Hello,

We overhaul pumps and gearboxes in our own depots and in workshops we run on customers' sites, and we build our own equipment for them. Our fitters still carry housings to the test stands by hand, and we want that to stop. Please design a pillar-mounted, air-powered lifting manipulator with a gripper, guided by one operator. We would build 60 a year.

It must carry 30 kg. The parts are oily steel, 200 to 245 mm across two parallel faces. They are picked up and set down between 0.3 and 1.5 m above the floor, at any point from 1.1 to 2.5 m from the pillar's centre, all the way round. They go over studs, so they must not swing. A loaded lift should manage 0.25 m/s.

On the floor it may take 850 x 850 mm. Roof beams start at 3.8 m, and nothing may hang from them. The complete machine may weigh 650 kg.

Solvent is used nearby, so there can be no electricity on it. Each bay has a G1/2 air drop giving 0.65 to 0.8 MPa and 1000 l/min. Our other tools bolt on with six M10 bolts on a 140 mm circle, and must fit this machine too.

If the air fails or a hose comes off, the part must neither fall nor be let go, and a parked arm must stay put on a floor that is 1 degree out of level. Hands must be kept away while the gripper closes, and a foot must have the 120 mm of ISO 13854 under the lowest point.

We aim at a cost price of 12,000 euros. We saw, turn, mill, fold, weld and paint ourselves. Regular suppliers do cutting, grinding, castings, forgings, gears, mouldings, heat treatment, plating and 3D printing.

Regards,
Workshop equipment manager

The designer's answer:

**A load three metres from the floor bolts**

I start with masses, all estimates until something is weighed: part 30 kg, wrist and gripper 36, forearm 24, elbow 17, two lifting links 76, lift cylinders 40. A jib with a rope balancer would be cheapest, but the part would swing over the studs. A carriage on a vertical mast is rigid, but its rollers would carry the whole overturning moment, and their friction would spoil the balance. I choose a parallelogram. It keeps the tool upright, turns in ball bearings, and needs the same lifting torque however the forearm is folded.

The links are 1500 mm between pivots, and the forearm is 1250 mm. With offsets of 150 and 155 mm, the wrist axis reaches 3055 mm with the arm level. The overturning moment is (76 x 0.9 + 40 x 0.6 + 17 x 1.8 + 24 x 2.5 + 36 x 3.06 + 30 x 3.34) x 9.81, or 3.9 kN m. A ballasted, free-standing base is out: even on the full 850 mm square, the stretched arm and its part need about 700 kg over the centre just to balance, and the whole machine may weigh 650. So a 760 mm square plate is anchored with eight M20 bolts. The column is 220 x 8 tube. It sees only 14 MPa, but its slope still lowers the tool by 2.6 mm, so stiffness is the reason for its size.

A forearm folded square to the arm twists it by 1.06 kN m. The upper link is therefore a closed round tube, 130 x 3, at 14 MPa of shear. The lower link is a ladder of two 80 x 40 x 4 beams whose ends straddle the elbow. Its beams are cranked 78 mm above their pivots, which leaves room for the cylinders below. At the top of the lift its rungs still clear the upper tube by 27 mm.

**A short lever and a boosted rail**

The elbow and everything that hangs on it ask 107 x 9.81 x 1.5 = 1575 N m. Counted piece by piece, the links add about 480, and the rods and cylinders about 135: 2190 N m in all. Two standard 125 mm cylinders push 110 mm below the lower pivot, so the balance needs 0.81 MPa, more than the air drop guarantees. Two 160 mm cylinders would need only 0.5 MPa, but their caps, about 180 mm wide, make a pair 360 mm wide, broader than the 322 mm head. A lever of 150 mm would need 0.6 MPa, and with 0.65 at the drop that leaves almost nothing for filter, valves and hoses. I keep the arm slim and the stack of pivots compact, and buy a 2:1 booster. It carries the lift over short dips in the shop's air, and it is the price of the small cylinders and the short lever.

The cylinders give 2290 N m at 0.85 MPa. Their lever shortens to 86 mm at +37 degrees and 103 mm at -24, nearly as fast as the load's does. One pressure setting therefore balances to within about 35 N at the tool at both ends.

The pivots run in sealed 6207 bearings. The cylinder pivot puts 11 kN on each. With the forearm folded back, the lower pivot reaches about 13 kN, against a static rating near 15. That is the thinnest margin in the bearings.

A threaded M16 rod with stop nuts limits the lift, so the pistons never bottom. With the air let out it holds the loaded arm with 15 kN, or 96 MPa.

**Turning by hand, parked by air**

The cost aim rules out driven turning axes, and the operator doesn't need them. Slew and elbow run in opposed taper roller bearings, about 200 and 210 mm between load centres, and the wrist in two angular-contact bearings. One degree of lean asks 67 N m at the slew, 18 at the elbow and 1.4 at the wrist. Air brakes on two discs and a drum should hold 240, 120 and 22.

Slewing is endless. One supply pipe stands still in the hollow spindle and feeds a rotary union in the open head. The control cabinet turns with the head, so nothing else crosses that joint. The elbow stops after 300 degrees and the wrist after one turn, because hoses do cross those. A conduit follows the lower link and forearm, with a loop at the wrist.

**Holding a part when the air goes**

An 80 mm cylinder at 0.5 MPa gives 2510 N. The pads sit 200 mm to one side of the guide rods and the cylinder 113 mm to the other. With friction of 0.1 in the bushes, 1590 N is left at the pads. On oiled steel at 0.2, two faces hold 636 N against a weight of 294. The gripper's plates are aluminium, since each kilogram there costs 14.7 N m of lift.

A check valve on the closing port keeps the grip. Blocking valves and hose-break valves sit on the lift cylinders themselves. The brakes have their own reservoir. Closing the jaws takes two buttons 290 mm apart, pressed together. They open only when the pressure in the lift cylinders shows that the part's weight is off the arm, or by a guarded release button while the stop is latched.

**Making sixty**

Patterns for castings would not pay at this number. The structure is cut plate and sawn tube, welded; S355 for most of the arm, S235 for most of the pillar and head. Bearing seats and pin bores are mostly finished after welding. Machining every width as well would cost too much. Between the cheeks each link instead has 4 mm of room a side, and shim packs of 0 to 4 mm take up what welding leaves. Cylinders, valves, calipers, bearings and hinges are bought.

The slew unit is preloaded on the bench and bolted to the anchored column. Head, cylinders, links, elbow, forearm, wrist and gripper follow, then cabinet and hoses. The cabinet's valves sit on one plate that comes out through its door, and the union can be reached in the open head.

**Against the brief**

- Payload 30 kg: met in grip by calculation. In torque the 0.85 MPa setting leaves 5 % with the arm level and about 2 % at the top of the lift, on estimated masses, so that is to be tested with a proof load.
- Part width 200 to 245 mm: met; the pads open to 275 and close to 175.
- Height 0.3 to 1.5 m: met; the jaws' axis travels from 0.23 to 1.74 m.
- Radius 1.1 to 2.5 m, all round: met; the wrist axis still reaches 2.75 m at the top of the lift, and comes in to 0.96 m with the arm level, its worst case.
- No swinging: met by the rigid arm; how far from the pads a part's centre of mass may lie before it tips between them is to be worked out.
- Lift speed 0.25 m/s and air use: to be tested. The design speed is 0.31 m/s at the top end, its slowest place. The cylinders take up to about 380 l/min, and the booster then draws about 800.
- Floor space: met, 760 mm square. Roof: met, with the hoses at 3.36 m. At the bottom of the lift the forearm's underside is only 1.7 m above the floor and the elbow's 1.3 m, and the lower link and lift cylinders slope down toward the elbow from under 2 m. Heads can hit them all. Foam 30 mm thick therefore lies under the forearm, from 150 to 1180 mm out from the elbow's axis; it weighs 0.15 kg, or 2 N m of lift. Under the elbow, lower link and lift cylinders this protection is missed: covers there must clear joints and hoses that move, and are to be worked out.
- Mass 650 kg: the pieces add up to 543 kg, which I carry as the estimate. To be weighed.
- G1/2 inlet and no electricity: met. Whether solvent vapour can gather round the machine is to be asked of the buyer; if so, static charge and brake sparks must be ruled out. Tool circle: six M10 on 140 mm, but the wrist shaft's head stands 10 mm out of the flange. A tool fits directly only if its own flange has a 56 mm hole, chamfered to 66 mm for the weld. For flat-faced tools an aluminium spacer ring with that hole must come in the box, 170 mm across and 15 mm thick, so that the head stays 15 - 10 = 5 mm clear of the tool. Six M10 x 50 bolts come with it, 15 mm longer than the gripper's. The ring adds 0.8 kg to such a tool; until it is in the model, this is missed for flat faces.
- Lost air or hose: to be tested. The trapped air is springy, an estimated 1 mm at the tool per 2.8 N. A blocked arm that lets go of 30 kg would rise about 100 mm with the arm level, and about 200 at 1.5 m, where more air is trapped; stopping that is missed so far. Spring-applied rod locks on the lift cylinders must hold the force behind that jump, at most 294 x 1500 x cos 37 / 86 = 4.1 kN at the top of the lift, and open only once the blocking valves have brought the cylinders back to the balance, or the arm jumps at the reset; their room is to be worked out. If the sense line comes off, the near cylinder empties through its 0.3 mm orifice; each lock must therefore hold a cylinder's whole push, 2190 x cos 37 / 0.086 / 2 = 10.2 kN.
- Parking at 1 degree: met on paper while the air lasts; brake friction is to be tested. Missed if a brake tube comes off: that drains the reservoir and frees all three brakes. Spring-applied ones must replace them, and are to be sized.
- Hands: met for the operator by the two-hand command, once a test shows that the jaw stops before a freed hand can reach it, but missed for a second person, whom it does not guard; shields round the pads, still to be worked out, must keep other hands out. Opening only over a part that stands is missed too, since pressure cannot tell that from a gripper resting on an edge; a touch bar under the gripper, also to be worked out, must block the opening, except by the release button, while the gripper itself rests on anything, and takes its height from the foot gap.
- Foot gap: 167 mm with the lower stop's buffer unsqueezed and no touch bar, which leaves 167 - 120 = 47 mm for the bar and the tool's sinking on the buffer. Each millimetre that the buffer gives lowers the tool by 10 mm, so the 120 mm is to be tested with the bar on, the air let out and a part in the jaws. If it falls short, under the gripper or under a part that hangs below it, the stop nuts must raise the lower end, since the jaws' axis need only come down to 0.3 m.
- 12,000 euros: not costed; the parts list must be priced before release. Welded plate and tube, hand-turned axes, shims and standard cylinders serve it.

**Next**

The model that follows has none of these changes yet:

1. Add the rod locks, the spring-applied brakes, the pad shields, the touch bar, and the foam covers of elbow, lower link and lift cylinders; all five hold up the release.
2. Weigh them and repeat the lift's sum: 0.02 x 2190 / 14.7 = 3 kg at the gripper uses up the margin at the top. Beyond that, the cylinders' 110 mm lever must grow.
3. Draw the spacer ring, and list it with its six bolts; it too holds up the release.

design.py (build123d, millimetres) builds the pieces and their assembly, and ends with product, the parts list, where each made piece names the folder of its shop programs. Part 1 of 5:

FILE: design.py
"""Pillar-mounted pneumatic assist manipulator: slewing head, parallelogram lifted by twin cylinders, forearm, wrist and gripper."""
from math import asin, atan2, cos, degrees, hypot, radians, sin, tan

from build123d import *


# ---------------------------------------------------------------- axes and pose
BASE_TURN, FOREARM_TURN, TOOL_TURN = -20, 118.5, -12  # about z, from +x; the arm lies level along -x
PIVOT_X, LOWER_Z, PIVOT_GAP, LEVER, LINK = -150, 2000, 200, 110, 1500
UPPER_Z, CYLINDER_Z, KNUCKLE_X = LOWER_Z + PIVOT_GAP, LOWER_Z - LEVER, PIVOT_X - LINK
ELBOW_OFFSET, FOREARM = 155, 1250
ELBOW_X = KNUCKLE_X - ELBOW_OFFSET
LIFT, SWING, WRIST_SWING, GRIP = (-24, 37), 150, 180, 100  # the lift's ends (the lower leaves room for a foot), elbow and wrist each way, jaw travel
WRIST_MIDDLE = 23  # the middle of the wrist's turn, where the conduit's ties on drop tube and stem line up
PAYLOAD, SHOP_MPA, BALANCE_MPA, MOST_MPA, BRAKE_MPA, GRIP_MPA = 30, 0.8, 0.85, 0.9, 0.8, 0.5

# ---------------------------------------------------------------- standard parts
PITCH = {4: 0.7, 5: 0.8, 6: 1, 8: 1.25, 10: 1.5, 12: 1.75, 16: 2}
CORE = {4: 3.3, 5: 4.2, 6: 5, 8: 6.8, 10: 8.5, 12: 10.2, 16: 14}
CLEAR = {4: 4.5, 5: 5.5, 6: 6.6, 8: 9, 10: 11, 12: 13.5, 16: 17.5}
CAP_HEAD = {4: 7, 5: 8.5, 6: 10, 8: 13, 10: 16, 12: 18, 16: 24}
KEY = {4: 3, 5: 4, 6: 5, 8: 6, 10: 8, 12: 10, 16: 14}
SPANNER = {4: 7, 6: 10, 10: 16, 16: 24, 20: 30, 27: 41}
NUT_H, THIN_NUT_H, NYLOC_H = {4: 3.2, 6: 5.2, 10: 8.4, 16: 14.8, 20: 18}, {16: 8, 20: 10, 27: 13.5}, {4: 5, 6: 7, 10: 11.4, 16: 19.6}
WASHER, RIVET_NUT = {8: (16, 8.4, 1.6), 10: (20, 10.5, 2), 16: (40, 17, 6)}, (9, 14, 8)  # rivet nut M6: hole, length, thread
SUNK_HEAD, RUN_OUT = 2.24, 2.5  # ISO 10642 head over d; pitches drilled beyond a blind thread
G_EIGHTH, G_THREE_EIGHTHS, G_HALF = (9.728, 0.907), (16.662, 1.337), (20.955, 1.814)  # ISO 228 pipe threads
SLEW_BEARING, ELBOW_BEARING = (80, 140, 28.25, 26, 22), (50, 90, 21.75, 20, 17)  # 30216, 30210: d, D, T, B, C
PIN_D, BEARING_D, BEARING_W, RING_D = 35, 72, 17, 47  # 6207 at the pivots, 7207 in the wrist
KM16, KM10, KM7 = (80, 2, 105, 15, 1.75), (50, 1.5, 70, 11, 1.25), (35, 1.5, 52, 9, 1.25)  # thread, pitch, outside, height, washer
SLEW_SEAL, ELBOW_SEAL = (110, 140, 12), (65, 90, 10)
EDGE, LEAD, SLIP, WELD_FIT = 0.5, 1, 0.04, 0.3  # broken edge, lead-in, play of a pilot, play of pieces to be welded
PLASMA_EDGE, SHEET_EDGE = 1.5, 0.3  # chamfers of a plasma-cut edge, which strays by 1, and of the cabinet's sheet
TIGHT, BALL_TIGHT, DOWEL_TIGHT, SEAL_TIGHT = 0.04, 0.02, 0.03, 0.3  # interference of a taper bearing's cup, a ball bearing's ring, a dowel and a rubber rim
RING_SLIP, END_FLOAT, WELDED_PLAY = 0.02, 0.5, 0.6  # play of a bearing ring that slides, its room endwise at a pivot, play of a pilot in a bore that stays as welded

# ---------------------------------------------------------------- pillar
BASE, BASE_T, BASE_CORNER = 760, 20, 15
ANCHOR_D, ANCHOR_AT, LEVEL_AT = 22, (215, 325), 345  # holes for eight M20 anchors and four M16 jacking screws
COLUMN_D, COLUMN_WALL, INLET_H, INLET_BOSS, INLET_HOLE = 220, 8, 130, (35, 16), 22
GUSSET_H, GUSSET_W, GUSSET_T, GUSSET_SAG, TOE = 430, 340, 12, 20, 15
RIB_H, RIB_W, RIB_T, RIB_TURN = 85, 38, 8, 22.5
FLANGE_Z, FLANGE_D, FLANGE_T, FLANGE_PCD, FLANGE_PILOT, FLANGE_SPIGOT = 1405, 300, 20, 264, 170, 3
COLUMN_L, TUBE_SPIGOT_D = FLANGE_Z - FLANGE_T - BASE_T, COLUMN_D - 2 * COLUMN_WALL - 0.5

# ---------------------------------------------------------------- slew unit
FOOT_H, HOUSING_L, TOP_H, SEAT_SHOULDER, SLEW_SHOULDER_D = 39, 150, 38, 6, 128
LOW_SEAT_Z = FLANGE_Z + FOOT_H
HIGH_SEAT_Z = LOW_SEAT_Z + HOUSING_L
SLEW_DISC_Z = HIGH_SEAT_Z + TOP_H
TOP_D, TOP_T, DISC_PILOT, DISC_PILOT_H = 260, 15, 160, 4
SLEW_DISC_D, SLEW_DISC_T, SLEW_DISC_PCD = 490, 5.8, 240  # both discs are ground on both faces
COVER_D, COVER_T, COVER_PCD, FOOT_PILOT_H = 168, 3, 155, 28
STAND_D, STAND_BORE, STAND_TOP, STAND_JOURNAL, STAND_FLATS, PIPE_BUSH = 22, 15, 1760, 70, (19, 12), (28, 15)  # a pipe stands still in the spindle, and carries the rotary union up in the open head
UNION_D, UNION_L, UNION_FLANGE, UNION_PCD, UNION_BORE, UNION_PORT, ROTOR_HEX, ROTOR_NECK = 36, 40, (60, 8), 48, 10, 26, 14, 11
TORQUE_PIN, TORQUE_PIN_L, TORQUE_EYE = (0, 60), 80, 10  # the union rides on its rotor; a pin in a rubber eye only takes its body round with the head
NECK_D, NECK_Z, SPINDLE_END_Z, SPINDLE_BORE, SPINDLE_PILOT, PILOT_H = 150, 1640, 1395, 25, 100, 7
SPINDLE_FLANGE_Z, SPINDLE_FLANGE_D, HEAD_PCD = 1685, 260, 200
RELIEF_W, RELIEF_UNDER, KEYWAY_DEPTH, UNION_THREAD, COVER_THREAD = 4, 4.5, 3, 16, 12  # a thread's relief lies under its bearing
BRACKET_T, BRACKET_W, BRACKET_FROM, BRACKET_SCREW = 12, 70, 88, (108, 20)

# ---------------------------------------------------------------- air caliper, from the disc's rim and underside
CALIPER_IN, CALIPER_OUT, CALIPER_W, CALIPER_Z = 35, 25, 56, (-12, 48)
CALIPER_LUG, CALIPER_LUG_Z, CALIPER_SCREW = 75, (26, 41), (60, 18)
PAD_AT, PAD_D, PAD_Z, PAD_GAP, CALIPER_CAN, CALIPER_TOP = 17, 28, (6.5, 16), 0.7, 60, 118

# ---------------------------------------------------------------- head
HEAD_Z, HEAD_FOOT_T, HEAD_FOOT_FRONT, HEAD_FOOT_W = SPINDLE_FLANGE_Z + FLANGE_T, 20, -140, 342
CHEEK_Z, CHEEK_TOP, CHEEK_CHIN, CHEEK_T, CHEEK_IN = HEAD_Z + HEAD_FOOT_T, 2375, 1838, 12, 149
CHEEK_FRONT, CHEEK_THROAT, HEAD_BACK, CHEEK_OUT, BACK_T = -205, -100, 110, CHEEK_IN + CHEEK_T, 8
TIE_X, TIE_ZS, TIE_D = -20, (1890, 2340), 30
WINDOW, WINDOW_Z = (130, 46), 1908  # hose way from head to cabinet
EAR, EAR_T, EAR_XS, STUD_ZS, STUD_OUT, STUD_L = 30, 12, (-3, 58), (1960, 2270), 16, 140

# ---------------------------------------------------------------- pivots
HOUSING, HOUSING_T, HOUSING_CORNER, HOUSING_SCREWS = 96, 16, 10, 74
HOUSING_BOSS, HOUSING_H, HOUSING_HOLE, HOUSING_PILOT, HOUSING_PILOT_H = 70, 19, 58, 80, 5
NOTCH_AT, NOTCH_R, NOTCH_DEPTH, HOUSING_SINK = 21, 12, 3.5, (14, 8)
FORK_HOUSING_D, FORK_PCD, FORK_SINK = 108, 94, (11, 6.5)
CAP_D, CAP_T, CAP_STEP, FORK_CAP_D, FORK_CAP_T = 52, 12, (44, 1.5), 68, 8
SPACER_D, SPACER_L, SPACER_WALL, PIN_SHORT, PIN_THREAD = 45, 9, 4, 1.5, 26
SHIM, SIDE_GAP = 2, 4  # a shim pack is made up from 0 to 4 to suit the widths as welded, which stray by 2; the room beside each link
HUB_D, HEAD_HUB_L = 55, 2 * (CHEEK_IN - SIDE_GAP)
TONGUE_T, TONGUE_W, TONGUE_R, TONGUE_Y = 8, 90, 38, 42
BEARING_OUT = BEARING_W - HOUSING_PILOT_H

# ---------------------------------------------------------------- upper arm and lift limit
ARM_D, ARM_WALL, ARM_END, ARM_PLATE_T, VENT_D = 130, 3, 50, 6, 6
ARM_L = LINK - 2 * (ARM_END + ARM_PLATE_T)
LIMIT_UP, LIMIT_OUT, LIMIT_SHAFT_D, LIMIT_BUSH_D, LIMIT_ROD_L, LIMIT_ROD_IN = 145, 300, 40, 44, 340, 24
LIMIT_Z, SWIVEL_X = UPPER_Z + LIMIT_UP, PIVOT_X - LIMIT_OUT
SADDLE_L, SADDLE_T, LIMIT_LUG_W, LIMIT_LUG_T, LIMIT_LUG_R = 90, 6, 105, 8, 27
SWIVEL, TRUNNION_D, TRUNNION_HEAD, TRUNNION_SPIGOT, BUFFER = (30, 40, 65), 25, (50, 10), (20, 8), (40, 12)
BRACE_R, BRACE_L, BRACE_T, BRACE_TIP, BRACE_THREAD = 30, 115, 30, 30, 30
SWIVEL_BORE, SWIVEL_PLAY, SHAFT_FLOAT = 17, 1, 1.5
LIMIT_VALVE, LIMIT_VALVE_SCREWS, LIMIT_VALVE_THREAD = (24, 24, 40), 28, 8  # under the swivel; the lower stop's buffer works its lever, wherever the stop nuts are set
TRIP_PIVOT, TRIP_LEVER, TRIP_LEAN, TRIP_OVER = (-13, 36), (2, 23, 8), 12, 5  # the lever stands out of the swivel's face by its lean, and can go past flush
TRIP_SLOT, TRIP_SLOT_END = (12, 9), -14  # the swivel's slot for the lever's tip
LIMIT_LUG_IN, TRUNNION_L = SWIVEL[2] / 2 + SWIVEL_PLAY, LIMIT_LUG_T + 2 * SWIVEL_PLAY

# ---------------------------------------------------------------- lower link
BEAM_H, BEAM_W, BEAM_WALL, TUBE_R, CRANK = 80, 40, 4, 6, 78
HEAD_CRANK_RUN, ELBOW_CRANK_RUN, COPE_END = 65, 150, 23
BOSS_D, BOSS_L, BOSS_PLAY = 90, 44, 0.2
BEAM_Y = CHEEK_IN - SIDE_GAP - BOSS_L / 2
BEAM_L = LINK - HEAD_CRANK_RUN - ELBOW_CRANK_RUN
RUNG, RUNG_L = (100, 30), 2 * BEAM_Y - BEAM_W
RUNG_UP = CRANK - (BEAM_H - RUNG[1]) / 2  # flush with the beams' underside, the rungs stay 25 clear of the upper tube
LUG_OUT, LUG_DOWN, RUNG_OUT = 980, 54, 300
LUG_T, LUG_R, LUG_Y, LUG_HUB_D, LUG_PIN_D = 8, 36, 40, 50, 30
DOUBLER, DOUBLER_T = (135, 28), 8

# ---------------------------------------------------------------- lift cylinders: ISO 15552, 125 x 250, along z from their pivot
CYLINDER_Y, LIFT_BORE, LIFT_CAP, LIFT_CAP_L, LIFT_BARREL_L, LIFT_TIES, LIFT_ROD_D = 72, 125, 140, 58, 294, 110, 32
YOKE_AT, YOKE_T, LIFT_SPIGOT, CUSHION_AT = 124, 12, (59.8, 6), 42
LIFT_ROD_L = 450  # 65 longer than standard, so that little air is trapped behind the piston
BANJO_D, BANJO_H, BANJO_PORT, FUSE_L = 34, 56, (30, 20), 42  # blocking valve, its side port (out, up), and the hose-break valve in that port
REAR_CAP_AT = YOKE_AT + YOKE_T
FRONT_CAP_AT = REAR_CAP_AT + LIFT_CAP_L + LIFT_BARREL_L
ROD_SHOULDER_AT, ROD_THREAD, ROD_THREAD_L = 730, (27, 2), 54
COUPLER_AT, COUPLER_AF, COUPLER_L, COUPLER_STUD, COUPLER_THREAD = 745, 50, 100, 60, 44
EYE_D, EYE_W, BALL_W, BALL_D, EYE_L = 70, 25, 37, 44, 110
EYE_AT, CYLINDER_TILT = hypot(LUG_OUT, LEVER - LUG_DOWN), degrees(atan2(LEVER - LUG_DOWN, LUG_OUT))
LUG_HUB_L = 2 * CYLINDER_Y - BALL_W

# ---------------------------------------------------------------- elbow
PLATE_IN, PLATE_T, PLATE_FRONT, PLATE_BACK, PLATE_UP, PLATE_DOWN, LOBE = 70, 8, -115, 65, 75, 150, 56
PLATE_OUT, ELBOW_Z, ELBOW_DISC_Z = PLATE_IN + PLATE_T, UPPER_Z - PLATE_DOWN, 2298
ELBOW_HUB_L = 2 * (PLATE_OUT - HOUSING_PILOT_H - SPACER_L - SHIM)
ELBOW_D, ELBOW_WALL, ELBOW_SHOULDER_D, TOP_SEAT, BOTTOM_SEAT, SEAT_RIM = 114.3, 4, 80, 35, 42, 2
ELBOW_TUBE_L = ELBOW_DISC_Z - ELBOW_Z - TOP_SEAT - BOTTOM_SEAT - 2 * SEAT_RIM
DECK_T, DECK_L, END_PLUG_T, DISC_THREAD = 6, 100, 7, 13
ELBOW_DISC_D, ELBOW_DISC_T, ELBOW_DISC_HOLE, ELBOW_DISC_PCD = 260, 4.8, 70, 102
STOP_RS, STOP_T, STOP_LUG_ARC, STOP_BUFFER_IN = (60, 94), 10, 16, 50
STOP_BLOCK, STOP_AT, STOP_DOWEL_GAP, ELBOW_DOWEL, ELBOW_DOWEL_HOLE = (36, 22), (72, 0), 24, (6, 14), 11
ELBOW_SPINDLE_BORE, ELBOW_SPINDLE_TOP_D, ELBOW_SPINDLE_END = 35, 55, 8

# ---------------------------------------------------------------- forearm, along its own x from the elbow axis
FOREARM_Z, ROOT, ROOT_WALL, ROOT_TAIL, ROOT_END, ROOT_PLATE_T, NOSE, NOSE_T = 2355, 80, 3, 45, 470, 8, 90, 10
TUBE_D, TUBE_WALL, GUIDE_AT = 76.1, 3, 430
CONDUIT_D, CONDUIT_OUT, TIE_OUTS, TIE_HEIGHTS = 25, 52, (700, 1050), (2150, 1900, 1700)
BEAM_TIE_XS, FAR_TIE_X, BEAM_TIE_UP, STEM_TIE_Z = (-1400, -1045), -850, 17, 1260  # where the conduit is tied to the near beam, the far beam and the stem
ANGLE, ANGLE_L, ANGLE_SCREW = (30, 50, 5), 70, (35, 20)
ANGLE_Z, ELBOW_SPINDLE_TOP = ELBOW_DISC_Z + CALIPER_LUG_Z[1], FOREARM_Z + ROOT / 2 + 2 * ROOT_WALL
FOAM_T, ROOT_FOAM, TUBE_FOAM, TIE_GROOVE = 30, (150, 465), (490, 1180), (12, 6)  # foam for heads under the forearm: thickness, reach under root and tube, width and depth of its grooves for the ties

# ---------------------------------------------------------------- wrist
WRIST_Z, WRIST_FLANGE_D, WRIST_FLANGE_T, WRIST_PCD = 1360, 170, 10, 140
RETAINER_Z, RETAINER_T, RETAINER_LIP, RETAINER_PCD, RETAINER_HOLE, ACCESS_D = 1379, 14, 2, 84, 48, 14
SLEEVE_D, SLEEVE_L, SLEEVE_BORE, SLEEVE_NECK, SLEEVE_SPIGOT = 100, 55, 64, 5, 4
SLEEVE_Z = RETAINER_Z + RETAINER_T
WRIST_SEAT_Z = SLEEVE_Z + RETAINER_LIP
WRIST_NUT_Z = WRIST_SEAT_Z + 2 * BEARING_W
SHAFT_HEAD, SHAFT_COLLAR_D, SHAFT_THREAD_Z, SHAFT_TOP_D, DRUM_SEAT_D = (56, 10), 46, 1444, 28, 25
BEAD_ROOM = 5  # the shaft's head is welded to the flange's underside by a 3 mm fillet, which lies in a chamfer of the stem flange
DRUM_Z, DRUM_D, DRUM_L, DRUM_SCREW_Z, DRUM_FLAT, DRUM_FLAT_W = 1472, 60, 48, 9, 11.5, 12
BRAKE_Z, BRAKE, BRAKE_L, BRAKE_SCREWS, MOUNT_T, SHOE_D, SHOE_L, SHOE_GAP = 1505, 96, 59, 72, 10, 24, 7, 1  # ISO 21287, 80 x 5
DOWEL_D, DOWEL_L, FIXED_DOWEL_R, MOVING_DOWEL_R, WRIST_BUFFER_D, CENTRE_HOLE = 10, 22, 41, 59, 24, 4
DOG_D, DOG_T, DOG_W, DOG_OUT = 66, 8, 12, 60  # the dog floats between two buffered dowels of the flange, so that the wrist makes one whole turn
DOG_FLOAT, DOG_CLEAR = (degrees(asin((DOG_W + d) / 2 / r)) for d, r in ((DOWEL_D, FIXED_DOWEL_R), (WRIST_BUFFER_D, MOVING_DOWEL_R)))

# ---------------------------------------------------------------- tool: x across the stem, y along the jaws' travel
STEM, STEM_WALL, TOOL_Z, STEM_FOOT, STEM_FOOT_T, STEM_SCREWS = 70, 3, 910, 112, 8, 90
STEM_L = WRIST_Z - WRIST_FLANGE_T - TOOL_Z - STEM_FOOT_T
TANK_Z, TANK_L, TANK, TANK_CAP_L = 990, 255, 75, 42
BOX_Z, BOX, BUTTON_ZS, GRIP_VALVE_Z = 1110, (28, 44, 135), (32, -22), 1060
GRIP_VALVE_BODY, TWO_HAND_BODY, TWO_HAND_Z, STEM_VALVE_SCREWS = (50, 90, 28), (44, 66, 28), 1141, 50
HANDLE_Z, HANDLE_SPAN, HANDLE_H, HANDLE_BAR = 1125, 200, 75, 25  # the operator stands at +x, with the left hand on the buttons and the right on the handle
HANDLE_STAY_D, HANDLE_STAY_L, HANDLE_TURN, HANDLE_THREAD = 20, 135, 30, 16  # the stays set the handle's button over 260 from the grip button, as ISO 13851 asks
DECK, DECK_Y, GRIP_DECK_T = (-250, 88), (-75, 85), 12
GRIP_TOP = TOOL_Z - GRIP_DECK_T
FACE_T, FACE_H, FACE_SCREW_XS, GAUGE_AT, GAUGE_SINK = 20, 120, (-30, 15, 50), (-28, 815), (33, 12)
GAUGE_THREAD, GAUGE_STEM, GAUGE_FLATS, GAUGE_L = (10, 1), 30, 8, 36  # a bulkhead stem with a nut behind the plate and a push-in end
CHECK_D, CHECK_H, CHECK_OUT, CLOSING_HOLE, CLOSING_HOLE_D = 26, 28, 62, (-38, 70), 8  # the check valve on the closing port, and its tube's way through the deck
GRIP_X, GRIP_Z, GRIP_BORE, GRIP_CAP, GRIP_CAP_L, GRIP_BARREL_L, GRIP_TIES = 33, 837, 80, 95, 30, 193, 72  # ISO 15552, 80 x 125
GRIP_SPIGOT, GRIP_ROD_D, GRIP_ROD_OUT, GRIP_THREAD, GRIP_THREAD_L = 45, 25, 46, (20, 1.5), 40
GRIP_REAR_Y = DECK_Y[0] + FACE_T
GRIP_SHOULDER_Y = GRIP_REAR_Y + 2 * GRIP_CAP_L + GRIP_BARREL_L + GRIP_ROD_OUT
FLOAT_D, FLOAT_L, FLOAT_THREAD, FLOAT_HEAD, FLOAT_PLAY, FLOAT_COLLAR, FLOAT_STUD = 45, 50, 22, (30, 12), 2, 10, 46  # the floating joint keeps the guide's bending off the piston rod
FLOAT_Y = GRIP_SHOULDER_Y + GRIP_THREAD_L / 2
CROSSHEAD_Y = FLOAT_Y + FLOAT_L + FLOAT_COLLAR
CROSSHEAD_X, CROSSHEAD_Z, CROSSHEAD_T, CROSSHEAD_SEAT = (-105, 58), (790, 910), 25, 12
GUIDE_X, GUIDE_D, GUIDE_GAP, BUSH, GUIDE_SEAT, GUIDE_STUD = -80, 30, 50, (34, 30), 35, 22
BLOCK, BLOCK_Y, BLOCK_SCREWS = (60, 160, 110), GRIP_REAR_Y, (40, 100)
FACE_X = (GUIDE_X - BLOCK[0] / 2, DECK[1])
JAW_L, JAW_H, JAW_T, JAW_HEEL, JAW_PAD, JAW_PAD_AT, JAW_PAD_SCREWS = 350, 90, 20, 36, (120, 70, 15), 200, 80
JAW_STOP, CARRIER = (38, 25), (90, 50, 120)  # the stop sleeves keep the closed jaw 25 clear of the deck and the face plate, for a finger
MOVING_JAW_Y = DECK_Y[0] - GRIP - JAW_STOP[1]
FEED_AT = (-230, -55)  # the feed hose's end

# ---------------------------------------------------------------- cabinet: x across, y up, z from its back
CABINET_W, CABINET_H, CABINET_D, CABINET_Z, SHEET, RETURN, DOOR_D, DOOR_GAP = 550, 500, 177, 2125, 1.5, 25, 18, 2
VALVE_PLATE, VALVE_PLATE_Y, VALVE_PLATE_T = (430, 424), 28, 5
VALVE_Z = SHEET + NUT_H[10] + VALVE_PLATE_T
FILTER_AT, FILTER_OUT, FILTER_PORTS, FILTER_SCREWS = (-90, 70), 38, 48, 36
SIDE_HOLES = [(26, 81, 8), (26, 111, 8), *[(up, out, 5) for up in (185, 83) for out in (85, 112)], (-228, 86, 12.5)]  # up, from the back, diameter
WALL_HOLE_D, WALL_HOLES_APART = 8, (510, 450)  # plugged holes in the back's corners
HINGE_YS, HINGE_L, HINGE_OUT, HINGE_PROUD, LEAF_T, LOCK_X, LOCK_D = (-160, 160), 60, 6, 2, 3, -225, 22  # hinges and lock
LEAF_SCREWS, BUMPER, BUMPER_AT = ([(-23, -38), (-7, -38)], [(7, -12), (23, -12)]), (20, HINGE_OUT + HINGE_PROUD), (230, 20)  # up, and back from the pin
DOOR_SEAL, FLOOR_VENT, FLOOR_VENT_AT = (15, 25), (50, 1.5), (-190, 110)  # the seal, 25 high when free, is squeezed by a quarter
DOOR_Z = CABINET_D + DOOR_GAP + DOOR_D
VALVES = {  # place, body, screws apart
    "Air receiver": ((0, 168), (280, 100, 110), 124), "Pressure booster": ((-40, 42), (300, 98, 110), 320),
    "Valve island": ((-75, -75), (110, 100, 95), 126), "Pilot regulator": ((30, -116), (36, 36, 45), 52),
    "Balance regulator": ((160, -50), (66, 66, 70), 86), "Descent valve": ((105, -158), (56, 50, 45), 74), "Brake reservoir": ((170, 70), (86, 90, 100), 104),
    "Rail valve": ((-182, -112), (36, 36, 45), 52)}
PILOT_PITCH, VALVE_FOOT_T, STUB, TAP_X, TAP_Y = 72, 5, 12, 95, 16
FITTING, PORT_UP, OUTLET_GAP = (24, 18), 25, 28  # a push-in fitting G1/2 x 10 as it stands out, the main line's height on its valves, the two outlets of the descent valve

LOW, HIGH = (Align.CENTER, Align.CENTER, Align.MIN), (Align.CENTER, Align.CENTER, Align.MAX)
SIDES = (-1, 1)


def limit_span(lift):
    """Distance from the limit shaft to the swivel at an angle of lift."""
    a = radians(lift)
    return hypot(LIMIT_OUT * cos(a) - LIMIT_UP * sin(a), LIMIT_OUT * sin(a) + LIMIT_UP * cos(a) - LIMIT_UP)


def crank_angle(run):
    return degrees(atan2(CRANK, run))


def circle_of(pcd, count, first=0):
    return [(pcd / 2 * cos(radians(first + 360 * k / count)), pcd / 2 * sin(radians(first + 360 * k / count))) for k in range(count)]


def square_of(wide, high=None, x=0, y=0):
    return [(x + a * wide / 2, y + b * (high or wide) / 2) for a in SIDES for b in SIDES]


def on_top(places, z):
    return [(x, y, z) for x, y in places]


def facing(at, way):
    """A place whose z points the given way."""
    return Location(Plane(at, z_dir=way))


def from_below(places, z=0):
    return [facing(p, (0, 0, -1)) for p in on_top(places, z)]


def half_section(*corners):
    """Sketch of a turned piece from (radius, z) corners; a third number chamfers that corner."""
    points = []
    for k, (r, z, *size) in enumerate(corners):
        for other in (corners[k - 1], corners[(k + 1) % len(corners)]) if size else ():
            step = size[0] / hypot(other[0] - r, other[1] - z)
            points.append((r + (other[0] - r) * step, z + (other[1] - z) * step))
        points += [] if size else [(r, z)]
    with BuildSketch(Plane.XZ) as sketch:
        Polygon(*points, align=None)
    return sketch.sketch


def ring_section(outer, inner, length, edge=EDGE, z=0):
    inside = (edge,) if inner else ()
    return half_section((inner / 2, z, *inside), (outer / 2, z, edge), (outer / 2, z + length, edge), (inner / 2, z + length, *inside))


def pipe_section(d, wall, plane=Plane.XY):
    with BuildSketch(plane) as sketch:
        Circle(d / 2)
        Circle(d / 2 - wall, mode=Mode.SUBTRACT)
    return sketch.sketch


def box_section(wide, high, wall, plane=Plane.XY):
    with BuildSketch(plane) as sketch:
        RectangleRounded(wide, high, TUBE_R)
        RectangleRounded(wide - 2 * wall, high - 2 * wall, TUBE_R - wall, mode=Mode.SUBTRACT)
    return sketch.sketch


def hexagon(flats, z=0):
    with BuildSketch(Plane.XY.offset(z)) as sketch:
        RegularPolygon(flats / 2, 6, major_radius=False)
    return sketch.sketch


def lug_outline(wide, reach, radius, hole):
    """A lug round the origin, whose foot lies at y = -reach."""
    lean = atan2(-reach, wide / 2) + radians(90) - asin(radius / hypot(reach, wide / 2))
    x, y = radius * cos(lean), radius * sin(lean)
    with BuildSketch() as sketch:
        with BuildLine():
            Polyline((-x, y), (-wide / 2, -reach), (wide / 2, -reach), (x, y))
            ThreePointArc((x, y), (0, radius), (-x, y))
        make_face()
        Circle(hole / 2, mode=Mode.SUBTRACT)
    return sketch.sketch


def rim(part, *faces):
    """The edges round a plate's underside (0) or top (-1)."""
    return [edge for k in faces for edge in part.faces().filter_by(Plane.XY).sort_by(Axis.Z)[k].outer_wire().edges()]


def holes(places, d):
    """Through holes along z."""
    with Locations(*places):
        Cylinder(d / 2, 2 * LINK, mode=Mode.SUBTRACT)


def blind_holes(places, d, depth):
    with Locations(*places):
        Cylinder(d / 2, depth, align=HIGH, mode=Mode.SUBTRACT)


def tapped_holes(places, d, depth):
    blind_holes(places, d, depth)
    blind_holes(places, CORE[d], depth + RUN_OUT * PITCH[d])


def sunk_holes(places, d, depth):
    with Locations(*places):
        CounterSinkHole(CLEAR[d] / 2, SUNK_HEAD * d / 2, depth, 90)


def studs(places, d, length):
    with Locations(*places):
        Cylinder(d / 2, length, align=LOW)


def block(x, y, z, mode=Mode.ADD):
    with Locations((sum(x) / 2, sum(y) / 2, sum(z) / 2)):
        Box(x[1] - x[0], y[1] - y[0], z[1] - z[0], mode=mode)


def keyway(floor, wide, z0, z1):
    """Slot on the +x side, for a lock washer's tab or a set screw."""
    with BuildSketch(Plane.YZ.offset(floor)) as sketch:
        with Locations((0, (z0 + z1) / 2)):
            SlotCenterToCenter(z1 - z0, wide, rotation=90)
    extrude(sketch.sketch, 2 * KEYWAY_DEPTH, mode=Mode.SUBTRACT)


def cone_seats(nut, relief, shoulder):
    """Corners of a spindle's lock nut thread, its relief and the seat of both cones. The load turns with the spindle, so the cones may slide on it."""
    r, root = (nut[0] - RING_SLIP) / 2, nut[0] / 2 - 0.75 * nut[1]
    return [(r, 0, nut[1]), (r, relief - RELIEF_W), (root, relief - RELIEF_W), (root, relief), (r, relief), (r, shoulder)]


# ================================================================ pillar
ANCHORS = square_of(2 * ANCHOR_AT[0], 2 * ANCHOR_AT[1]) + square_of(2 * ANCHOR_AT[1], 2 * ANCHOR_AT[0])
LEVELS, FLANGE_BOLTS = square_of(2 * LEVEL_AT), circle_of(FLANGE_PCD, 4)


def make_base_plate():
    with BuildPart() as part:
        with BuildSketch():
            RectangleRounded(BASE, BASE, BASE_CORNER)
        extrude(amount=BASE_T)
        chamfer(rim(part, -1), PLASMA_EDGE)
        with Locations(*on_top([*ANCHORS, (0, 0)], BASE_T)):  # the middle hole drains the column
            CounterSinkHole(ANCHOR_D / 2, ANCHOR_D / 2 + EDGE, BASE_T, 90)
        with Locations(*on_top(LEVELS, BASE_T)):
            CounterSinkHole(16 / 2, 16 / 2 + EDGE, BASE_T, 90)
    return part.part


def make_column():
    with BuildPart() as part:
        extrude(pipe_section(COLUMN_D, COLUMN_WALL), COLUMN_L)
        blind_holes([facing((0, COLUMN_D / 2, INLET_H), (0, 1, 0))], INLET_HOLE, 2 * COLUMN_WALL)
    return part.part


def make_inlet_boss():
    with BuildPart() as part:
        Cylinder(INLET_BOSS[0] / 2, INLET_BOSS[1], align=LOW)
        holes([(0, 0)], G_HALF[0])  # G1/2 air inlet
    return part.part


def make_gusset():
    with BuildPart() as part:
        with BuildSketch():
            with BuildLine():
                Polyline((TOE, GUSSET_H), (0, GUSSET_H), (0, TOE), (TOE, 0), (GUSSET_W, 0), (GUSSET_W, TOE))
                SagittaArc((GUSSET_W, TOE), (TOE, GUSSET_H), GUSSET_SAG)
            make_face()
        extrude(amount=GUSSET_T)
        chamfer([e for e in rim(part, 0, -1) if e.center().X > GUSSET_W - 1 or e.center().Y > GUSSET_H - 1 or e.geom_type == GeomType.CIRCLE], EDGE)
    return part.part


def make_flange_rib():
    with BuildPart() as part:
        with BuildSketch():
            Polygon((0, -RIB_H), (RIB_T / 2, -RIB_H), (RIB_W, -RIB_T), (RIB_W, 0), (RIB_T, 0), (0, -RIB_T), align=None)
        extrude(amount=RIB_T)
    return part.part


def make_column_flange():
    with BuildPart() as part:
        revolve(half_section((FLANGE_PILOT / 2, -FLANGE_SPIGOT, EDGE), (TUBE_SPIGOT_D / 2, -FLANGE_SPIGOT, LEAD), (TUBE_SPIGOT_D / 2, 0),
                             (FLANGE_D / 2, 0, LEAD), (FLANGE_D / 2, FLANGE_T, LEAD), (FLANGE_PILOT / 2, FLANGE_T, LEAD)), Axis.Z)
        holes(FLANGE_BOLTS, CLEAR[16])
    return part.part


# ================================================================ slew unit
COVER_SCREWS, SLEW_DISC_SCREWS, HEAD_SCREWS = circle_of(COVER_PCD, 4, 45), circle_of(SLEW_DISC_PCD, 6), circle_of(HEAD_PCD, 4, 45)
BRACKET_SCREWS, UNION_SCREWS = [(BRACKET_SCREW[0], s * BRACKET_SCREW[1]) for s in SIDES], circle_of(UNION_PCD, 2)
SLEW_CALIPER_SCREWS = [(SLEW_DISC_D / 2 - CALIPER_SCREW[0], s * CALIPER_SCREW[1]) for s in SIDES]
SLEW_NUT_Z, SLEW_CONE_Z = LOW_SEAT_Z - SLEW_BEARING[2], HIGH_SEAT_Z + SLEW_BEARING[2]
SLEW_KEYWAY, SLEW_KEYWAY_DEPTH, SMALL_KEYWAY = 12, 4, 6  # DIN 5406: the tab of MB16 stands 3.5 in, those of MB10 and MB7 2.5


def make_housing_foot():
    pilot, seat = (FLANGE_PILOT - WELDED_PLAY) / 2, (SLEW_BEARING[1] - TIGHT) / 2
    with BuildPart() as part:
        revolve(half_section((seat, -FOOT_PILOT_H, LEAD), (pilot, -FOOT_PILOT_H, LEAD), (pilot, 0), (FLANGE_D / 2, 0, LEAD), (FLANGE_D / 2, FLANGE_T, LEAD),
                             (COLUMN_D / 2, FLANGE_T), (COLUMN_D / 2, FOOT_H), (TUBE_SPIGOT_D / 2, FOOT_H), (TUBE_SPIGOT_D / 2, FOOT_H + SEAT_SHOULDER, LEAD),
                             (SLEW_SHOULDER_D / 2, FOOT_H + SEAT_SHOULDER), (SLEW_SHOULDER_D / 2, FOOT_H), (seat, FOOT_H)), Axis.Z)
        holes(FLANGE_BOLTS, CLEAR[16])
        tapped_holes(from_below(COVER_SCREWS, -FOOT_PILOT_H), 6, COVER_THREAD)
    return part.part


def make_housing_tube():
    with BuildPart() as part:
        extrude(pipe_section(COLUMN_D, COLUMN_WALL), HOUSING_L)
    return part.part


def make_housing_top():
    seat, pilot = (SLEW_BEARING[1] - TIGHT) / 2, (DISC_PILOT - WELD_FIT) / 2
    with BuildPart() as part:
        revolve(half_section((SLEW_SHOULDER_D / 2, -SEAT_SHOULDER), (TUBE_SPIGOT_D / 2, -SEAT_SHOULDER, LEAD), (TUBE_SPIGOT_D / 2, 0), (COLUMN_D / 2, 0),
                             (COLUMN_D / 2, TOP_H - TOP_T), (TOP_D / 2, TOP_H - TOP_T, LEAD), (TOP_D / 2, TOP_H, LEAD), (pilot, TOP_H),
                             (pilot, TOP_H + DISC_PILOT_H, LEAD), (seat, TOP_H + DISC_PILOT_H, LEAD), (seat, 0), (SLEW_SHOULDER_D / 2, 0)), Axis.Z)
        holes(SLEW_DISC_SCREWS, CLEAR[6])
    return part.part


def make_slew_disc():
    with BuildPart() as part:
        extrude(pipe_section(SLEW_DISC_D, (SLEW_DISC_D - DISC_PILOT) / 2), SLEW_DISC_T)
        chamfer(rim(part, 0, -1), EDGE)
        sunk_holes(on_top(SLEW_DISC_SCREWS, SLEW_DISC_T), 6, SLEW_DISC_T)
    return part.part


def make_grease_cover():
    with BuildPart() as part:
        Cylinder(COVER_D / 2, COVER_T, align=LOW)
        holes([(0, 0)], STAND_BORE + 2)
        holes(COVER_SCREWS, CLEAR[6])
    return part.part


STAND_Z = FLANGE_Z - FOOT_PILOT_H
STAND_L, STAND_CORE = STAND_TOP - STAND_Z, (15.5, UNION_THREAD + RELIEF_W)


def make_stand_pipe():
    """The supply air comes up its bore; its fitting clamps it to the cover, and its flats hold it while the union is tightened."""
    journal, neck = (STAND_D - BOSS_PLAY) / 2, STAND_L - STAND_JOURNAL
    with BuildPart() as part:
        revolve(half_section((STAND_BORE / 2, 0), (STAND_D / 2, 0, EDGE), (STAND_D / 2, neck - LEAD), (journal, neck), (journal, STAND_L, EDGE), (STAND_BORE / 2, STAND_L)), Axis.Z)
        for d, depth in ((G_THREE_EIGHTHS[0], UNION_THREAD), STAND_CORE):  # G3/8 for the fitting and the rotary union
            blind_holes([*from_below([(0, 0)]), (0, 0, STAND_L)], d, depth)
        for s in SIDES:
            block(sorted((s * STAND_FLATS[0] / 2, s * STAND_D)), (-STAND_D, STAND_D), (STAND_L - STAND_CORE[1] - STAND_FLATS[1], STAND_L - STAND_CORE[1]), Mode.SUBTRACT)
    return part.part


def make_torque_arm():
    with BuildPart() as part:
        with BuildSketch():
            Circle(UNION_FLANGE[0] / 2 + 2)
            SlotCenterPoint((TORQUE_PIN[0] / 2, TORQUE_PIN[1] / 2), TORQUE_PIN, 2 * TORQUE_EYE)
        extrude(amount=COVER_T)
        holes([(0, 0)], UNION_D - TUBE_R)
        holes(UNION_SCREWS, CLEAR[6])
        holes([TORQUE_PIN], TORQUE_EYE)
    return part.part


def make_slew_spindle():
    """Its origin is the lower end."""
    cone, neck, flange, head = (z - SPINDLE_END_Z for z in (SLEW_CONE_Z, NECK_Z, SPINDLE_FLANGE_Z, HEAD_Z))
    nut, seat, pilot, top = SLEW_NUT_Z - SPINDLE_END_Z, (SPINDLE_PILOT - SLIP) / 2, (SPINDLE_PILOT - WELDED_PLAY) / 2, head + PILOT_H
    with BuildPart() as part:
        revolve(half_section((SPINDLE_BORE / 2, 0), *cone_seats(KM16, nut + RELIEF_UNDER, cone), (SLEW_SEAL[0] / 2, cone, LEAD), (SLEW_SEAL[0] / 2, neck), (NECK_D / 2, neck, LEAD), (NECK_D / 2, flange),
                             (seat, flange), (seat, head - LEAD), (pilot, head), (pilot, top, LEAD), (PIPE_BUSH[0] / 2, top, EDGE), (PIPE_BUSH[0] / 2, top - PIPE_BUSH[1]), (SPINDLE_BORE / 2, top - PIPE_BUSH[1])), Axis.Z)
        keyway(KM16[0] / 2 - SLEW_KEYWAY_DEPTH, SLEW_KEYWAY, -SLEW_KEYWAY, nut)
    return part.part


def make_spindle_flange():
    with BuildPart() as part:
        revolve(ring_section(SPINDLE_FLANGE_D, SPINDLE_PILOT, FLANGE_T, LEAD), Axis.Z)
        holes(HEAD_SCREWS, 16)
        holes(BRACKET_SCREWS, 8)
    return part.part


def make_slew_bracket():
    end = SLEW_DISC_D / 2 - PAD_AT - CALIPER_CAN / 2 - 2
    with BuildPart() as part:
        with BuildSketch():
            with Locations(((BRACKET_FROM + end) / 2, 0)):
                RectangleRounded(end - BRACKET_FROM, BRACKET_W, TUBE_R)
        extrude(amount=BRACKET_T)
        holes(BRACKET_SCREWS + SLEW_CALIPER_SCREWS, CLEAR[8])
    return part.part


# ================================================================ head; a cheek is drawn with y up from the lower pivot
HEAD_PIVOT_ZS = (UPPER_Z, LOWER_Z, CYLINDER_Z)
CHEEK_BORES = [(PIVOT_X, z - LOWER_Z) for z in HEAD_PIVOT_ZS]
CHEEK_TIES, LIMIT_BORE = [(TIE_X, z - LOWER_Z) for z in TIE_ZS], (PIVOT_X, LIMIT_Z - LOWER_Z)


def housing_screws(bores):
    return [p for x, y in bores for p in square_of(HOUSING_SCREWS, x=x, y=y)]


def make_head_foot():
    with BuildPart() as part:
        with BuildSketch():
            with Locations(((HEAD_FOOT_FRONT + HEAD_BACK) / 2, 0)):
                Rectangle(HEAD_BACK - HEAD_FOOT_FRONT, HEAD_FOOT_W)
        extrude(amount=HEAD_FOOT_T)
        chamfer(rim(part, 0, -1), PLASMA_EDGE)
        holes([(0, 0)], SPINDLE_PILOT)
        holes(HEAD_SCREWS, CLEAR[16])
        tapped_holes([(*TORQUE_PIN, HEAD_FOOT_T)], 6, COVER_THREAD)
    return part.part


def make_cheek():
    foot, chin, top = (z - LOWER_Z for z in (CHEEK_Z, CHEEK_CHIN, CHEEK_TOP))
    with BuildPart() as part:
        with BuildSketch() as outline:
            Polygon((CHEEK_THROAT, foot), (HEAD_BACK, foot), (HEAD_BACK, top), (CHEEK_FRONT, top), (CHEEK_FRONT, chin), (CHEEK_THROAT, chin), align=None)
            fillet(outline.vertices().group_by(Axis.X)[0].sort_by(Axis.Y)[-1], 2 * CHEEK_T)
            fillet(outline.vertices().filter_by_position(Axis.Y, chin - 1, chin + 1), CHEEK_T / 2)
        extrude(amount=CHEEK_T)
        chamfer(rim(part, 0, -1), EDGE)
        holes(CHEEK_BORES, HOUSING_PILOT)
        holes(housing_screws(CHEEK_BORES), 8)
        holes(CHEEK_TIES, CLEAR[10])
        holes([LIMIT_BORE], LIMIT_BUSH_D)
    return part.part


def make_back_plate():
    with BuildPart() as part:
        with BuildSketch():
            Rectangle(2 * CHEEK_IN, CHEEK_TOP - CHEEK_Z, align=(Align.CENTER, Align.MIN))
            with Locations((0, WINDOW_Z - CHEEK_Z)):
                SlotOverall(*WINDOW, mode=Mode.SUBTRACT)
        extrude(amount=BACK_T)
        chamfer([e for face in part.faces().filter_by(Plane.XY) for e in face.edges() if e.center().Y > 1 and abs(e.center().X) < CHEEK_IN - 1], EDGE)  # top and window; the other edges lie in seams
    return part.part


def make_cabinet_ear():
    with BuildPart() as part:
        with BuildSketch() as outline:
            with Locations((0, -STUD_OUT)):
                Rectangle(EAR, EAR, align=(Align.CENTER, Align.MIN))
            fillet(outline.vertices().group_by(Axis.Y)[-1], TUBE_R)
        extrude(amount=EAR_T)
        holes([(0, 0)], 10)
    return part.part


STAY_L, STAY_D = HEAD_BACK - EAR_XS[1] - EAR_T, 18


def make_cabinet_stay():
    with BuildPart() as part:
        revolve(ring_section(STAY_D, CLEAR[10], STAY_L), Axis.Z)
    return part.part


# ================================================================ pivots: two end caps clamp inner rings, spacers, shims and hub on each pin
# Each fork and link is measured after welding, and its shim packs are made up so that the outer rings, which slide in their housings, keep their end float.
HEAD_PIN_L = 2 * (CHEEK_OUT + BEARING_OUT - PIN_SHORT)
ELBOW_PIN_L = 2 * (PLATE_OUT + BEARING_OUT - PIN_SHORT)
FORK_PIN_L = 2 * (BEAM_Y - PIN_SHORT) + BOSS_L
LUG_PIN_L = 2 * (CYLINDER_Y - PIN_SHORT) + BALL_W
LIMIT_SHAFT_L, LONG_SPACER_L = 2 * (CHEEK_OUT + SHAFT_FLOAT), 2 * (PLATE_OUT - HOUSING_PILOT_H - SHIM)
LINK_SPACER_L = 2 * BEAM_Y - BOSS_L


def pin(d, length):
    with BuildPart() as part:
        revolve(ring_section(d, 0, length, LEAD, -length / 2), Axis.Z)
        tapped_holes([facing((0, 0, s * length / 2), (0, 0, s)) for s in SIDES], 10, PIN_THREAD)
    return part.part


def make_head_pin():
    return pin(PIN_D, HEAD_PIN_L)


def make_elbow_pin():
    return pin(PIN_D, ELBOW_PIN_L)


def make_fork_pin():
    return pin(PIN_D, FORK_PIN_L)


def make_lug_pin():
    return pin(LUG_PIN_D, LUG_PIN_L)


def make_tie_bar():
    return pin(TIE_D, 2 * (CHEEK_IN - SHIM))


def make_limit_shaft():
    return pin(LIMIT_SHAFT_D, LIMIT_SHAFT_L)


def sleeve(outer, inner, length, edge=EDGE):
    with BuildPart() as part:
        revolve(ring_section(outer, inner, length, edge, -length / 2), Axis.Z)
    return part.part


def make_spacer():
    return sleeve(SPACER_D, PIN_D + BOSS_PLAY, SPACER_L)


def make_long_spacer():
    return sleeve(SPACER_D, PIN_D + BOSS_PLAY, LONG_SPACER_L)


def make_link_spacer():
    """It is welded between the two bosses at the head, and sets their distance in the jig."""
    with BuildPart() as part:
        extrude(pipe_section(SPACER_D, SPACER_WALL), LINK_SPACER_L / 2, both=True)
    return part.part


def make_head_hub():
    return sleeve(HUB_D, PIN_D + BOSS_PLAY, HEAD_HUB_L, LEAD)


def make_elbow_hub():
    return sleeve(HUB_D, PIN_D + BOSS_PLAY, ELBOW_HUB_L, LEAD)


def make_lug_hub():
    return sleeve(LUG_HUB_D, LUG_PIN_D + BOSS_PLAY, LUG_HUB_L, LEAD)


def make_link_boss():
    return sleeve(BOSS_D, PIN_D + BOSS_PLAY, BOSS_L, LEAD)


def make_end_cap():
    with BuildPart() as part:
        revolve(half_section((0, 0), (CAP_STEP[0] / 2, 0), (CAP_STEP[0] / 2, CAP_STEP[1]), (CAP_D / 2, CAP_STEP[1], EDGE), (CAP_D / 2, CAP_T, LEAD), (0, CAP_T)), Axis.Z)
        sunk_holes([(0, 0, CAP_T)], 10, CAP_T)
    return part.part


def make_fork_cap():
    with BuildPart() as part:
        revolve(ring_section(FORK_CAP_D, 0, FORK_CAP_T, LEAD), Axis.Z)
        sunk_holes([(0, 0, FORK_CAP_T)], 10, FORK_CAP_T)
    return part.part


def housing_outline():
    with BuildSketch() as sketch:
        RectangleRounded(HOUSING, HOUSING, HOUSING_CORNER)
        far = HOUSING + 2 * (NOTCH_R - NOTCH_DEPTH)
        with Locations(*square_of(2 * NOTCH_AT, far), *square_of(far, 2 * NOTCH_AT)):
            Circle(NOTCH_R, mode=Mode.SUBTRACT)
    return sketch.sketch


def housing_hub():
    """Pilot, boss and bearing seat, on a flange that is there already."""
    pilot, seat, floor = (HOUSING_PILOT - SLIP) / 2, (BEARING_D + RING_SLIP) / 2, BEARING_OUT + END_FLOAT
    revolve(half_section((0, -HOUSING_PILOT_H), (pilot, -HOUSING_PILOT_H, LEAD), (pilot, 1), (HOUSING_BOSS / 2, 1), (HOUSING_BOSS / 2, HOUSING_H, EDGE), (0, HOUSING_H)), Axis.Z)
    revolve(half_section((0, -HOUSING_PILOT_H), (seat + EDGE, -HOUSING_PILOT_H), (seat, EDGE - HOUSING_PILOT_H), (seat, floor),
                         (HOUSING_HOLE / 2, floor), (HOUSING_HOLE / 2, HOUSING_H), (0, HOUSING_H)), Axis.Z, mode=Mode.SUBTRACT)


def make_bearing_housing():
    with BuildPart() as part:
        extrude(housing_outline(), HOUSING_T)
        housing_hub()
        with Locations(*on_top(square_of(HOUSING_SCREWS), HOUSING_T)):
            CounterBoreHole(CLEAR[8] / 2, HOUSING_SINK[0] / 2, HOUSING_SINK[1], HOUSING_T)
    return part.part


FORK_SCREWS = circle_of(FORK_PCD, 4, 45)


def make_fork_housing():
    with BuildPart() as part:
        revolve(ring_section(FORK_HOUSING_D, 0, HOUSING_T), Axis.Z)
        housing_hub()
        with Locations(*on_top(FORK_SCREWS, HOUSING_T)):
            CounterBoreHole(CLEAR[6] / 2, FORK_SINK[0] / 2, FORK_SINK[1], HOUSING_T)
    return part.part


# ================================================================ upper arm and lift limit
def make_upper_tube():
    with BuildPart() as part:
        extrude(pipe_section(ARM_D, ARM_WALL), ARM_L)
    return part.part


def make_arm_plate():
    with BuildPart() as part:
        Cylinder(ARM_D / 2, ARM_PLATE_T, align=LOW)
        holes([(0, 0)], VENT_D)
    return part.part


def make_arm_tongue():
    with BuildPart() as part:
        extrude(lug_outline(TONGUE_W, ARM_END, TONGUE_R, HUB_D + WELD_FIT), TONGUE_T)
    return part.part


def make_limit_saddle():
    with BuildPart() as part:
        with BuildSketch():
            Rectangle(SADDLE_L, 2 * LIMIT_LUG_IN)
        extrude(amount=SADDLE_T)
    return part.part


def make_limit_lug():
    """Its foot stands on the arm's tube, beside the saddle."""
    foot = ARM_D / 2 * cos(asin(2 * LIMIT_LUG_IN / ARM_D))
    with BuildPart() as part:
        extrude(lug_outline(LIMIT_LUG_W, LIMIT_UP - foot, LIMIT_LUG_R, TRUNNION_D), LIMIT_LUG_T)
    return part.part


def make_limit_brace():
    with BuildPart() as part:
        extrude(lug_outline(BRACE_TIP, BRACE_L, BRACE_R, LIMIT_SHAFT_D + BOSS_PLAY), BRACE_T)
        tapped_holes([facing((0, -BRACE_L, BRACE_T / 2), (0, -1, 0))], 16, BRACE_THREAD)
        blind_holes([facing((0, BRACE_R, BRACE_T / 2), (0, 1, 0))], 8, BRACE_R)
    return part.part


LIMIT_VALVE_AT = ((SWIVEL[0] - LIMIT_VALVE[0]) / 2, (SWIVEL[1] + LIMIT_VALVE[1]) / 2)
SWIVEL_SCREWS = [(LIMIT_VALVE_AT[0], SWIVEL[1] / 2, s * LIMIT_VALVE_SCREWS / 2) for s in SIDES]

def make_swivel():
    """The limit rod runs along x, and y points down."""
    with BuildPart() as part:
        Box(*SWIVEL)
        Cylinder(SWIVEL_BORE / 2, 2 * SWIVEL[0], rotation=(0, 90, 0), mode=Mode.SUBTRACT)
        blind_holes([facing((0, 0, s * SWIVEL[2] / 2), (0, 0, s)) for s in SIDES], TRUNNION_SPIGOT[0], TRUNNION_SPIGOT[1] + EDGE)
        holes([(0, 0)], 8)
        tapped_holes([facing(p, (0, 1, 0)) for p in SWIVEL_SCREWS], 4, LIMIT_VALVE_THREAD)
        with BuildSketch(Plane.XZ.offset(-SWIVEL[1] / 2)):
            SlotCenterPoint((-SWIVEL[0], 0), (TRIP_SLOT_END, 0), TRIP_SLOT[0])
        extrude(amount=TRIP_SLOT[1], mode=Mode.SUBTRACT)
    return part.part


def make_trunnion():
    """Its spigot takes the shear; the screw only holds it in."""
    top, journal, spigot = TRUNNION_L + TRUNNION_HEAD[1], (TRUNNION_D - WELD_FIT) / 2, (TRUNNION_SPIGOT[0] - SLIP) / 2
    with BuildPart() as part:
        revolve(half_section((0, -TRUNNION_SPIGOT[1]), (spigot, -TRUNNION_SPIGOT[1], EDGE), (spigot, 0), (journal, 0, EDGE), (journal, TRUNNION_L),
                             (TRUNNION_HEAD[0] / 2, TRUNNION_L, EDGE), (TRUNNION_HEAD[0] / 2, top, LEAD), (0, top)), Axis.Z)
        sunk_holes([(0, 0, top)], 8, top + TRUNNION_SPIGOT[1])
    return part.part


# ================================================================ lower link; beams and cranks lie along x, with y up
def mitre(at, angle, keep):
    """Cuts a length of tube through x = at, leaning by an angle; keep is the side that stays."""
    split(bisect_by=Plane((at, 0, 0), z_dir=(keep * cos(radians(angle)), -keep * sin(radians(angle)), 0)))


def make_beam():
    """x runs from the head's end to the elbow's."""
    with BuildPart() as part:
        extrude(box_section(BEAM_H, BEAM_W, BEAM_WALL, Plane.YZ.offset(-BEAM_H)), BEAM_L + 2 * BEAM_H)
        mitre(0, -crank_angle(HEAD_CRANK_RUN) / 2, 1)
        mitre(BEAM_L, crank_angle(ELBOW_CRANK_RUN) / 2, -1)
    return part.part


def crank(run):
    """From the boss at the origin up to the beam."""
    length = hypot(run, CRANK)
    with BuildPart() as part:
        extrude(box_section(BEAM_H, BEAM_W, BEAM_WALL, Plane.YZ.offset(COPE_END)), length + BEAM_H)
        mitre(length, crank_angle(run) / 2, -1)
        holes([(0, 0)], BOSS_D)
    return part.part


def make_head_crank():
    return crank(HEAD_CRANK_RUN)


def make_elbow_crank():
    return crank(ELBOW_CRANK_RUN)


def make_rung():
    with BuildPart() as part:
        extrude(box_section(*RUNG, BEAM_WALL), RUNG_L)
    return part.part


def make_rod_lug():
    with BuildPart() as part:
        extrude(lug_outline(RUNG[0] - TUBE_R, LUG_DOWN + RUNG_UP - RUNG[1] / 2, LUG_R, LUG_HUB_D + WELD_FIT), LUG_T)
    return part.part


def make_doubler():
    with BuildPart() as part:
        Box(*DOUBLER, DOUBLER_T, align=LOW)
    return part.part


# ================================================================ the cylinders' yoke and couplers
YOKE_SEATS = [(0, s * CYLINDER_Y) for s in SIDES]
YOKE_SCREWS = [p for x, y in YOKE_SEATS for p in square_of(LIFT_TIES, x=x, y=y)]
COUPLER_CORE, COUPLER_NECK = ROD_THREAD[0] - ROD_THREAD[1], 24


def make_yoke_plate():
    with BuildPart() as part:
        with BuildSketch():
            RectangleRounded(LIFT_CAP, LIFT_CAP + 2 * CYLINDER_Y, TUBE_R)
        extrude(amount=YOKE_T)
        holes(YOKE_SCREWS, CLEAR[12])  # ISO 15552: M12 on 110, and a centring spigot of 60 x 6
        blind_holes(on_top(YOKE_SEATS, YOKE_T), LIFT_SPIGOT[0] + WELDED_PLAY, LIFT_SPIGOT[1] + EDGE)
    return part.part


def make_yoke_tongue():
    with BuildPart() as part:
        extrude(lug_outline(LIFT_TIES, YOKE_AT, TONGUE_R, HUB_D + WELD_FIT), YOKE_T)
    return part.part


def make_coupler():
    stud, end = ROD_THREAD[0] / 2, COUPLER_L + COUPLER_STUD
    with BuildPart() as part:
        extrude(hexagon(COUPLER_AF), COUPLER_L)
        revolve(half_section((0, COUPLER_L), (COUPLER_NECK / 2, COUPLER_L), (COUPLER_NECK / 2, COUPLER_L + RELIEF_W), (stud, COUPLER_L + RELIEF_W),
                             (stud, end, ROD_THREAD[1]), (0, end)), Axis.Z)
        mouth = from_below([(0, 0)])
        blind_holes(mouth, ROD_THREAD[0], COUPLER_THREAD)  # M27 x 2, the rod thread of ISO 15552
        blind_holes(mouth, COUPLER_CORE, COUPLER_THREAD + RUN_OUT * ROD_THREAD[1])
    return part.part


# ================================================================ elbow; a side plate is drawn with y up from the upper pivot
PLATE_BORES, ELBOW_DISC_SCREWS = [(0, 0), (0, -PIVOT_GAP)], circle_of(ELBOW_DISC_PCD, 6, 30)
ELBOW_NUT_Z, ELBOW_CONE_Z = ELBOW_Z + BOTTOM_SEAT - ELBOW_BEARING[2], ELBOW_DISC_Z - TOP_SEAT + ELBOW_BEARING[2]
ELBOW_SPINDLE_Z, PLATE_FORK_SCREWS = ELBOW_Z + ELBOW_SPINDLE_END, [(x, y - PIVOT_GAP) for x, y in FORK_SCREWS]
DISC_DOWELS, STOP_DOWELS = circle_of(ELBOW_DISC_PCD, 2, 60), [(STOP_AT[0] + s * STOP_DOWEL_GAP / 2, STOP_AT[1]) for s in SIDES]


def make_elbow_plate():
    with BuildPart() as part:
        with BuildSketch() as outline:
            with BuildLine():
                Polyline((LOBE, -PIVOT_GAP), (PLATE_BACK, -PLATE_DOWN), (PLATE_BACK, PLATE_UP), (PLATE_FRONT, PLATE_UP), (PLATE_FRONT, -PLATE_DOWN), (-LOBE, -PLATE_DOWN), (-LOBE, -PIVOT_GAP))
                CenterArc((0, -PIVOT_GAP), LOBE, 180, 180)
            make_face()
            fillet(outline.vertices().filter_by(lambda v: abs(v.X + LOBE) + abs(v.Y + PLATE_DOWN) < 1 or abs(v.X - PLATE_BACK) + abs(v.Y - PLATE_UP) < 1), PLATE_T)
        extrude(amount=PLATE_T)
        chamfer(rim(part, 0, -1), EDGE)
        holes(PLATE_BORES, HOUSING_PILOT)
        holes(square_of(HOUSING_SCREWS), 8)
        holes(PLATE_FORK_SCREWS, 6)
    return part.part


def make_elbow_deck():
    front, tip = ELBOW_OFFSET + PLATE_FRONT, ELBOW_D / 2 + DECK_T / 2
    with BuildPart() as part:
        with BuildSketch():
            Polygon((0, -tip), (front, -PLATE_IN), (DECK_L, -PLATE_IN), (DECK_L, PLATE_IN), (front, PLATE_IN), (0, tip), align=None)
            Circle(ELBOW_D / 2, mode=Mode.SUBTRACT)
        extrude(amount=DECK_T)
    return part.part


def make_elbow_tube():
    with BuildPart() as part:
        extrude(pipe_section(ELBOW_D, ELBOW_WALL), ELBOW_TUBE_L)
    return part.part
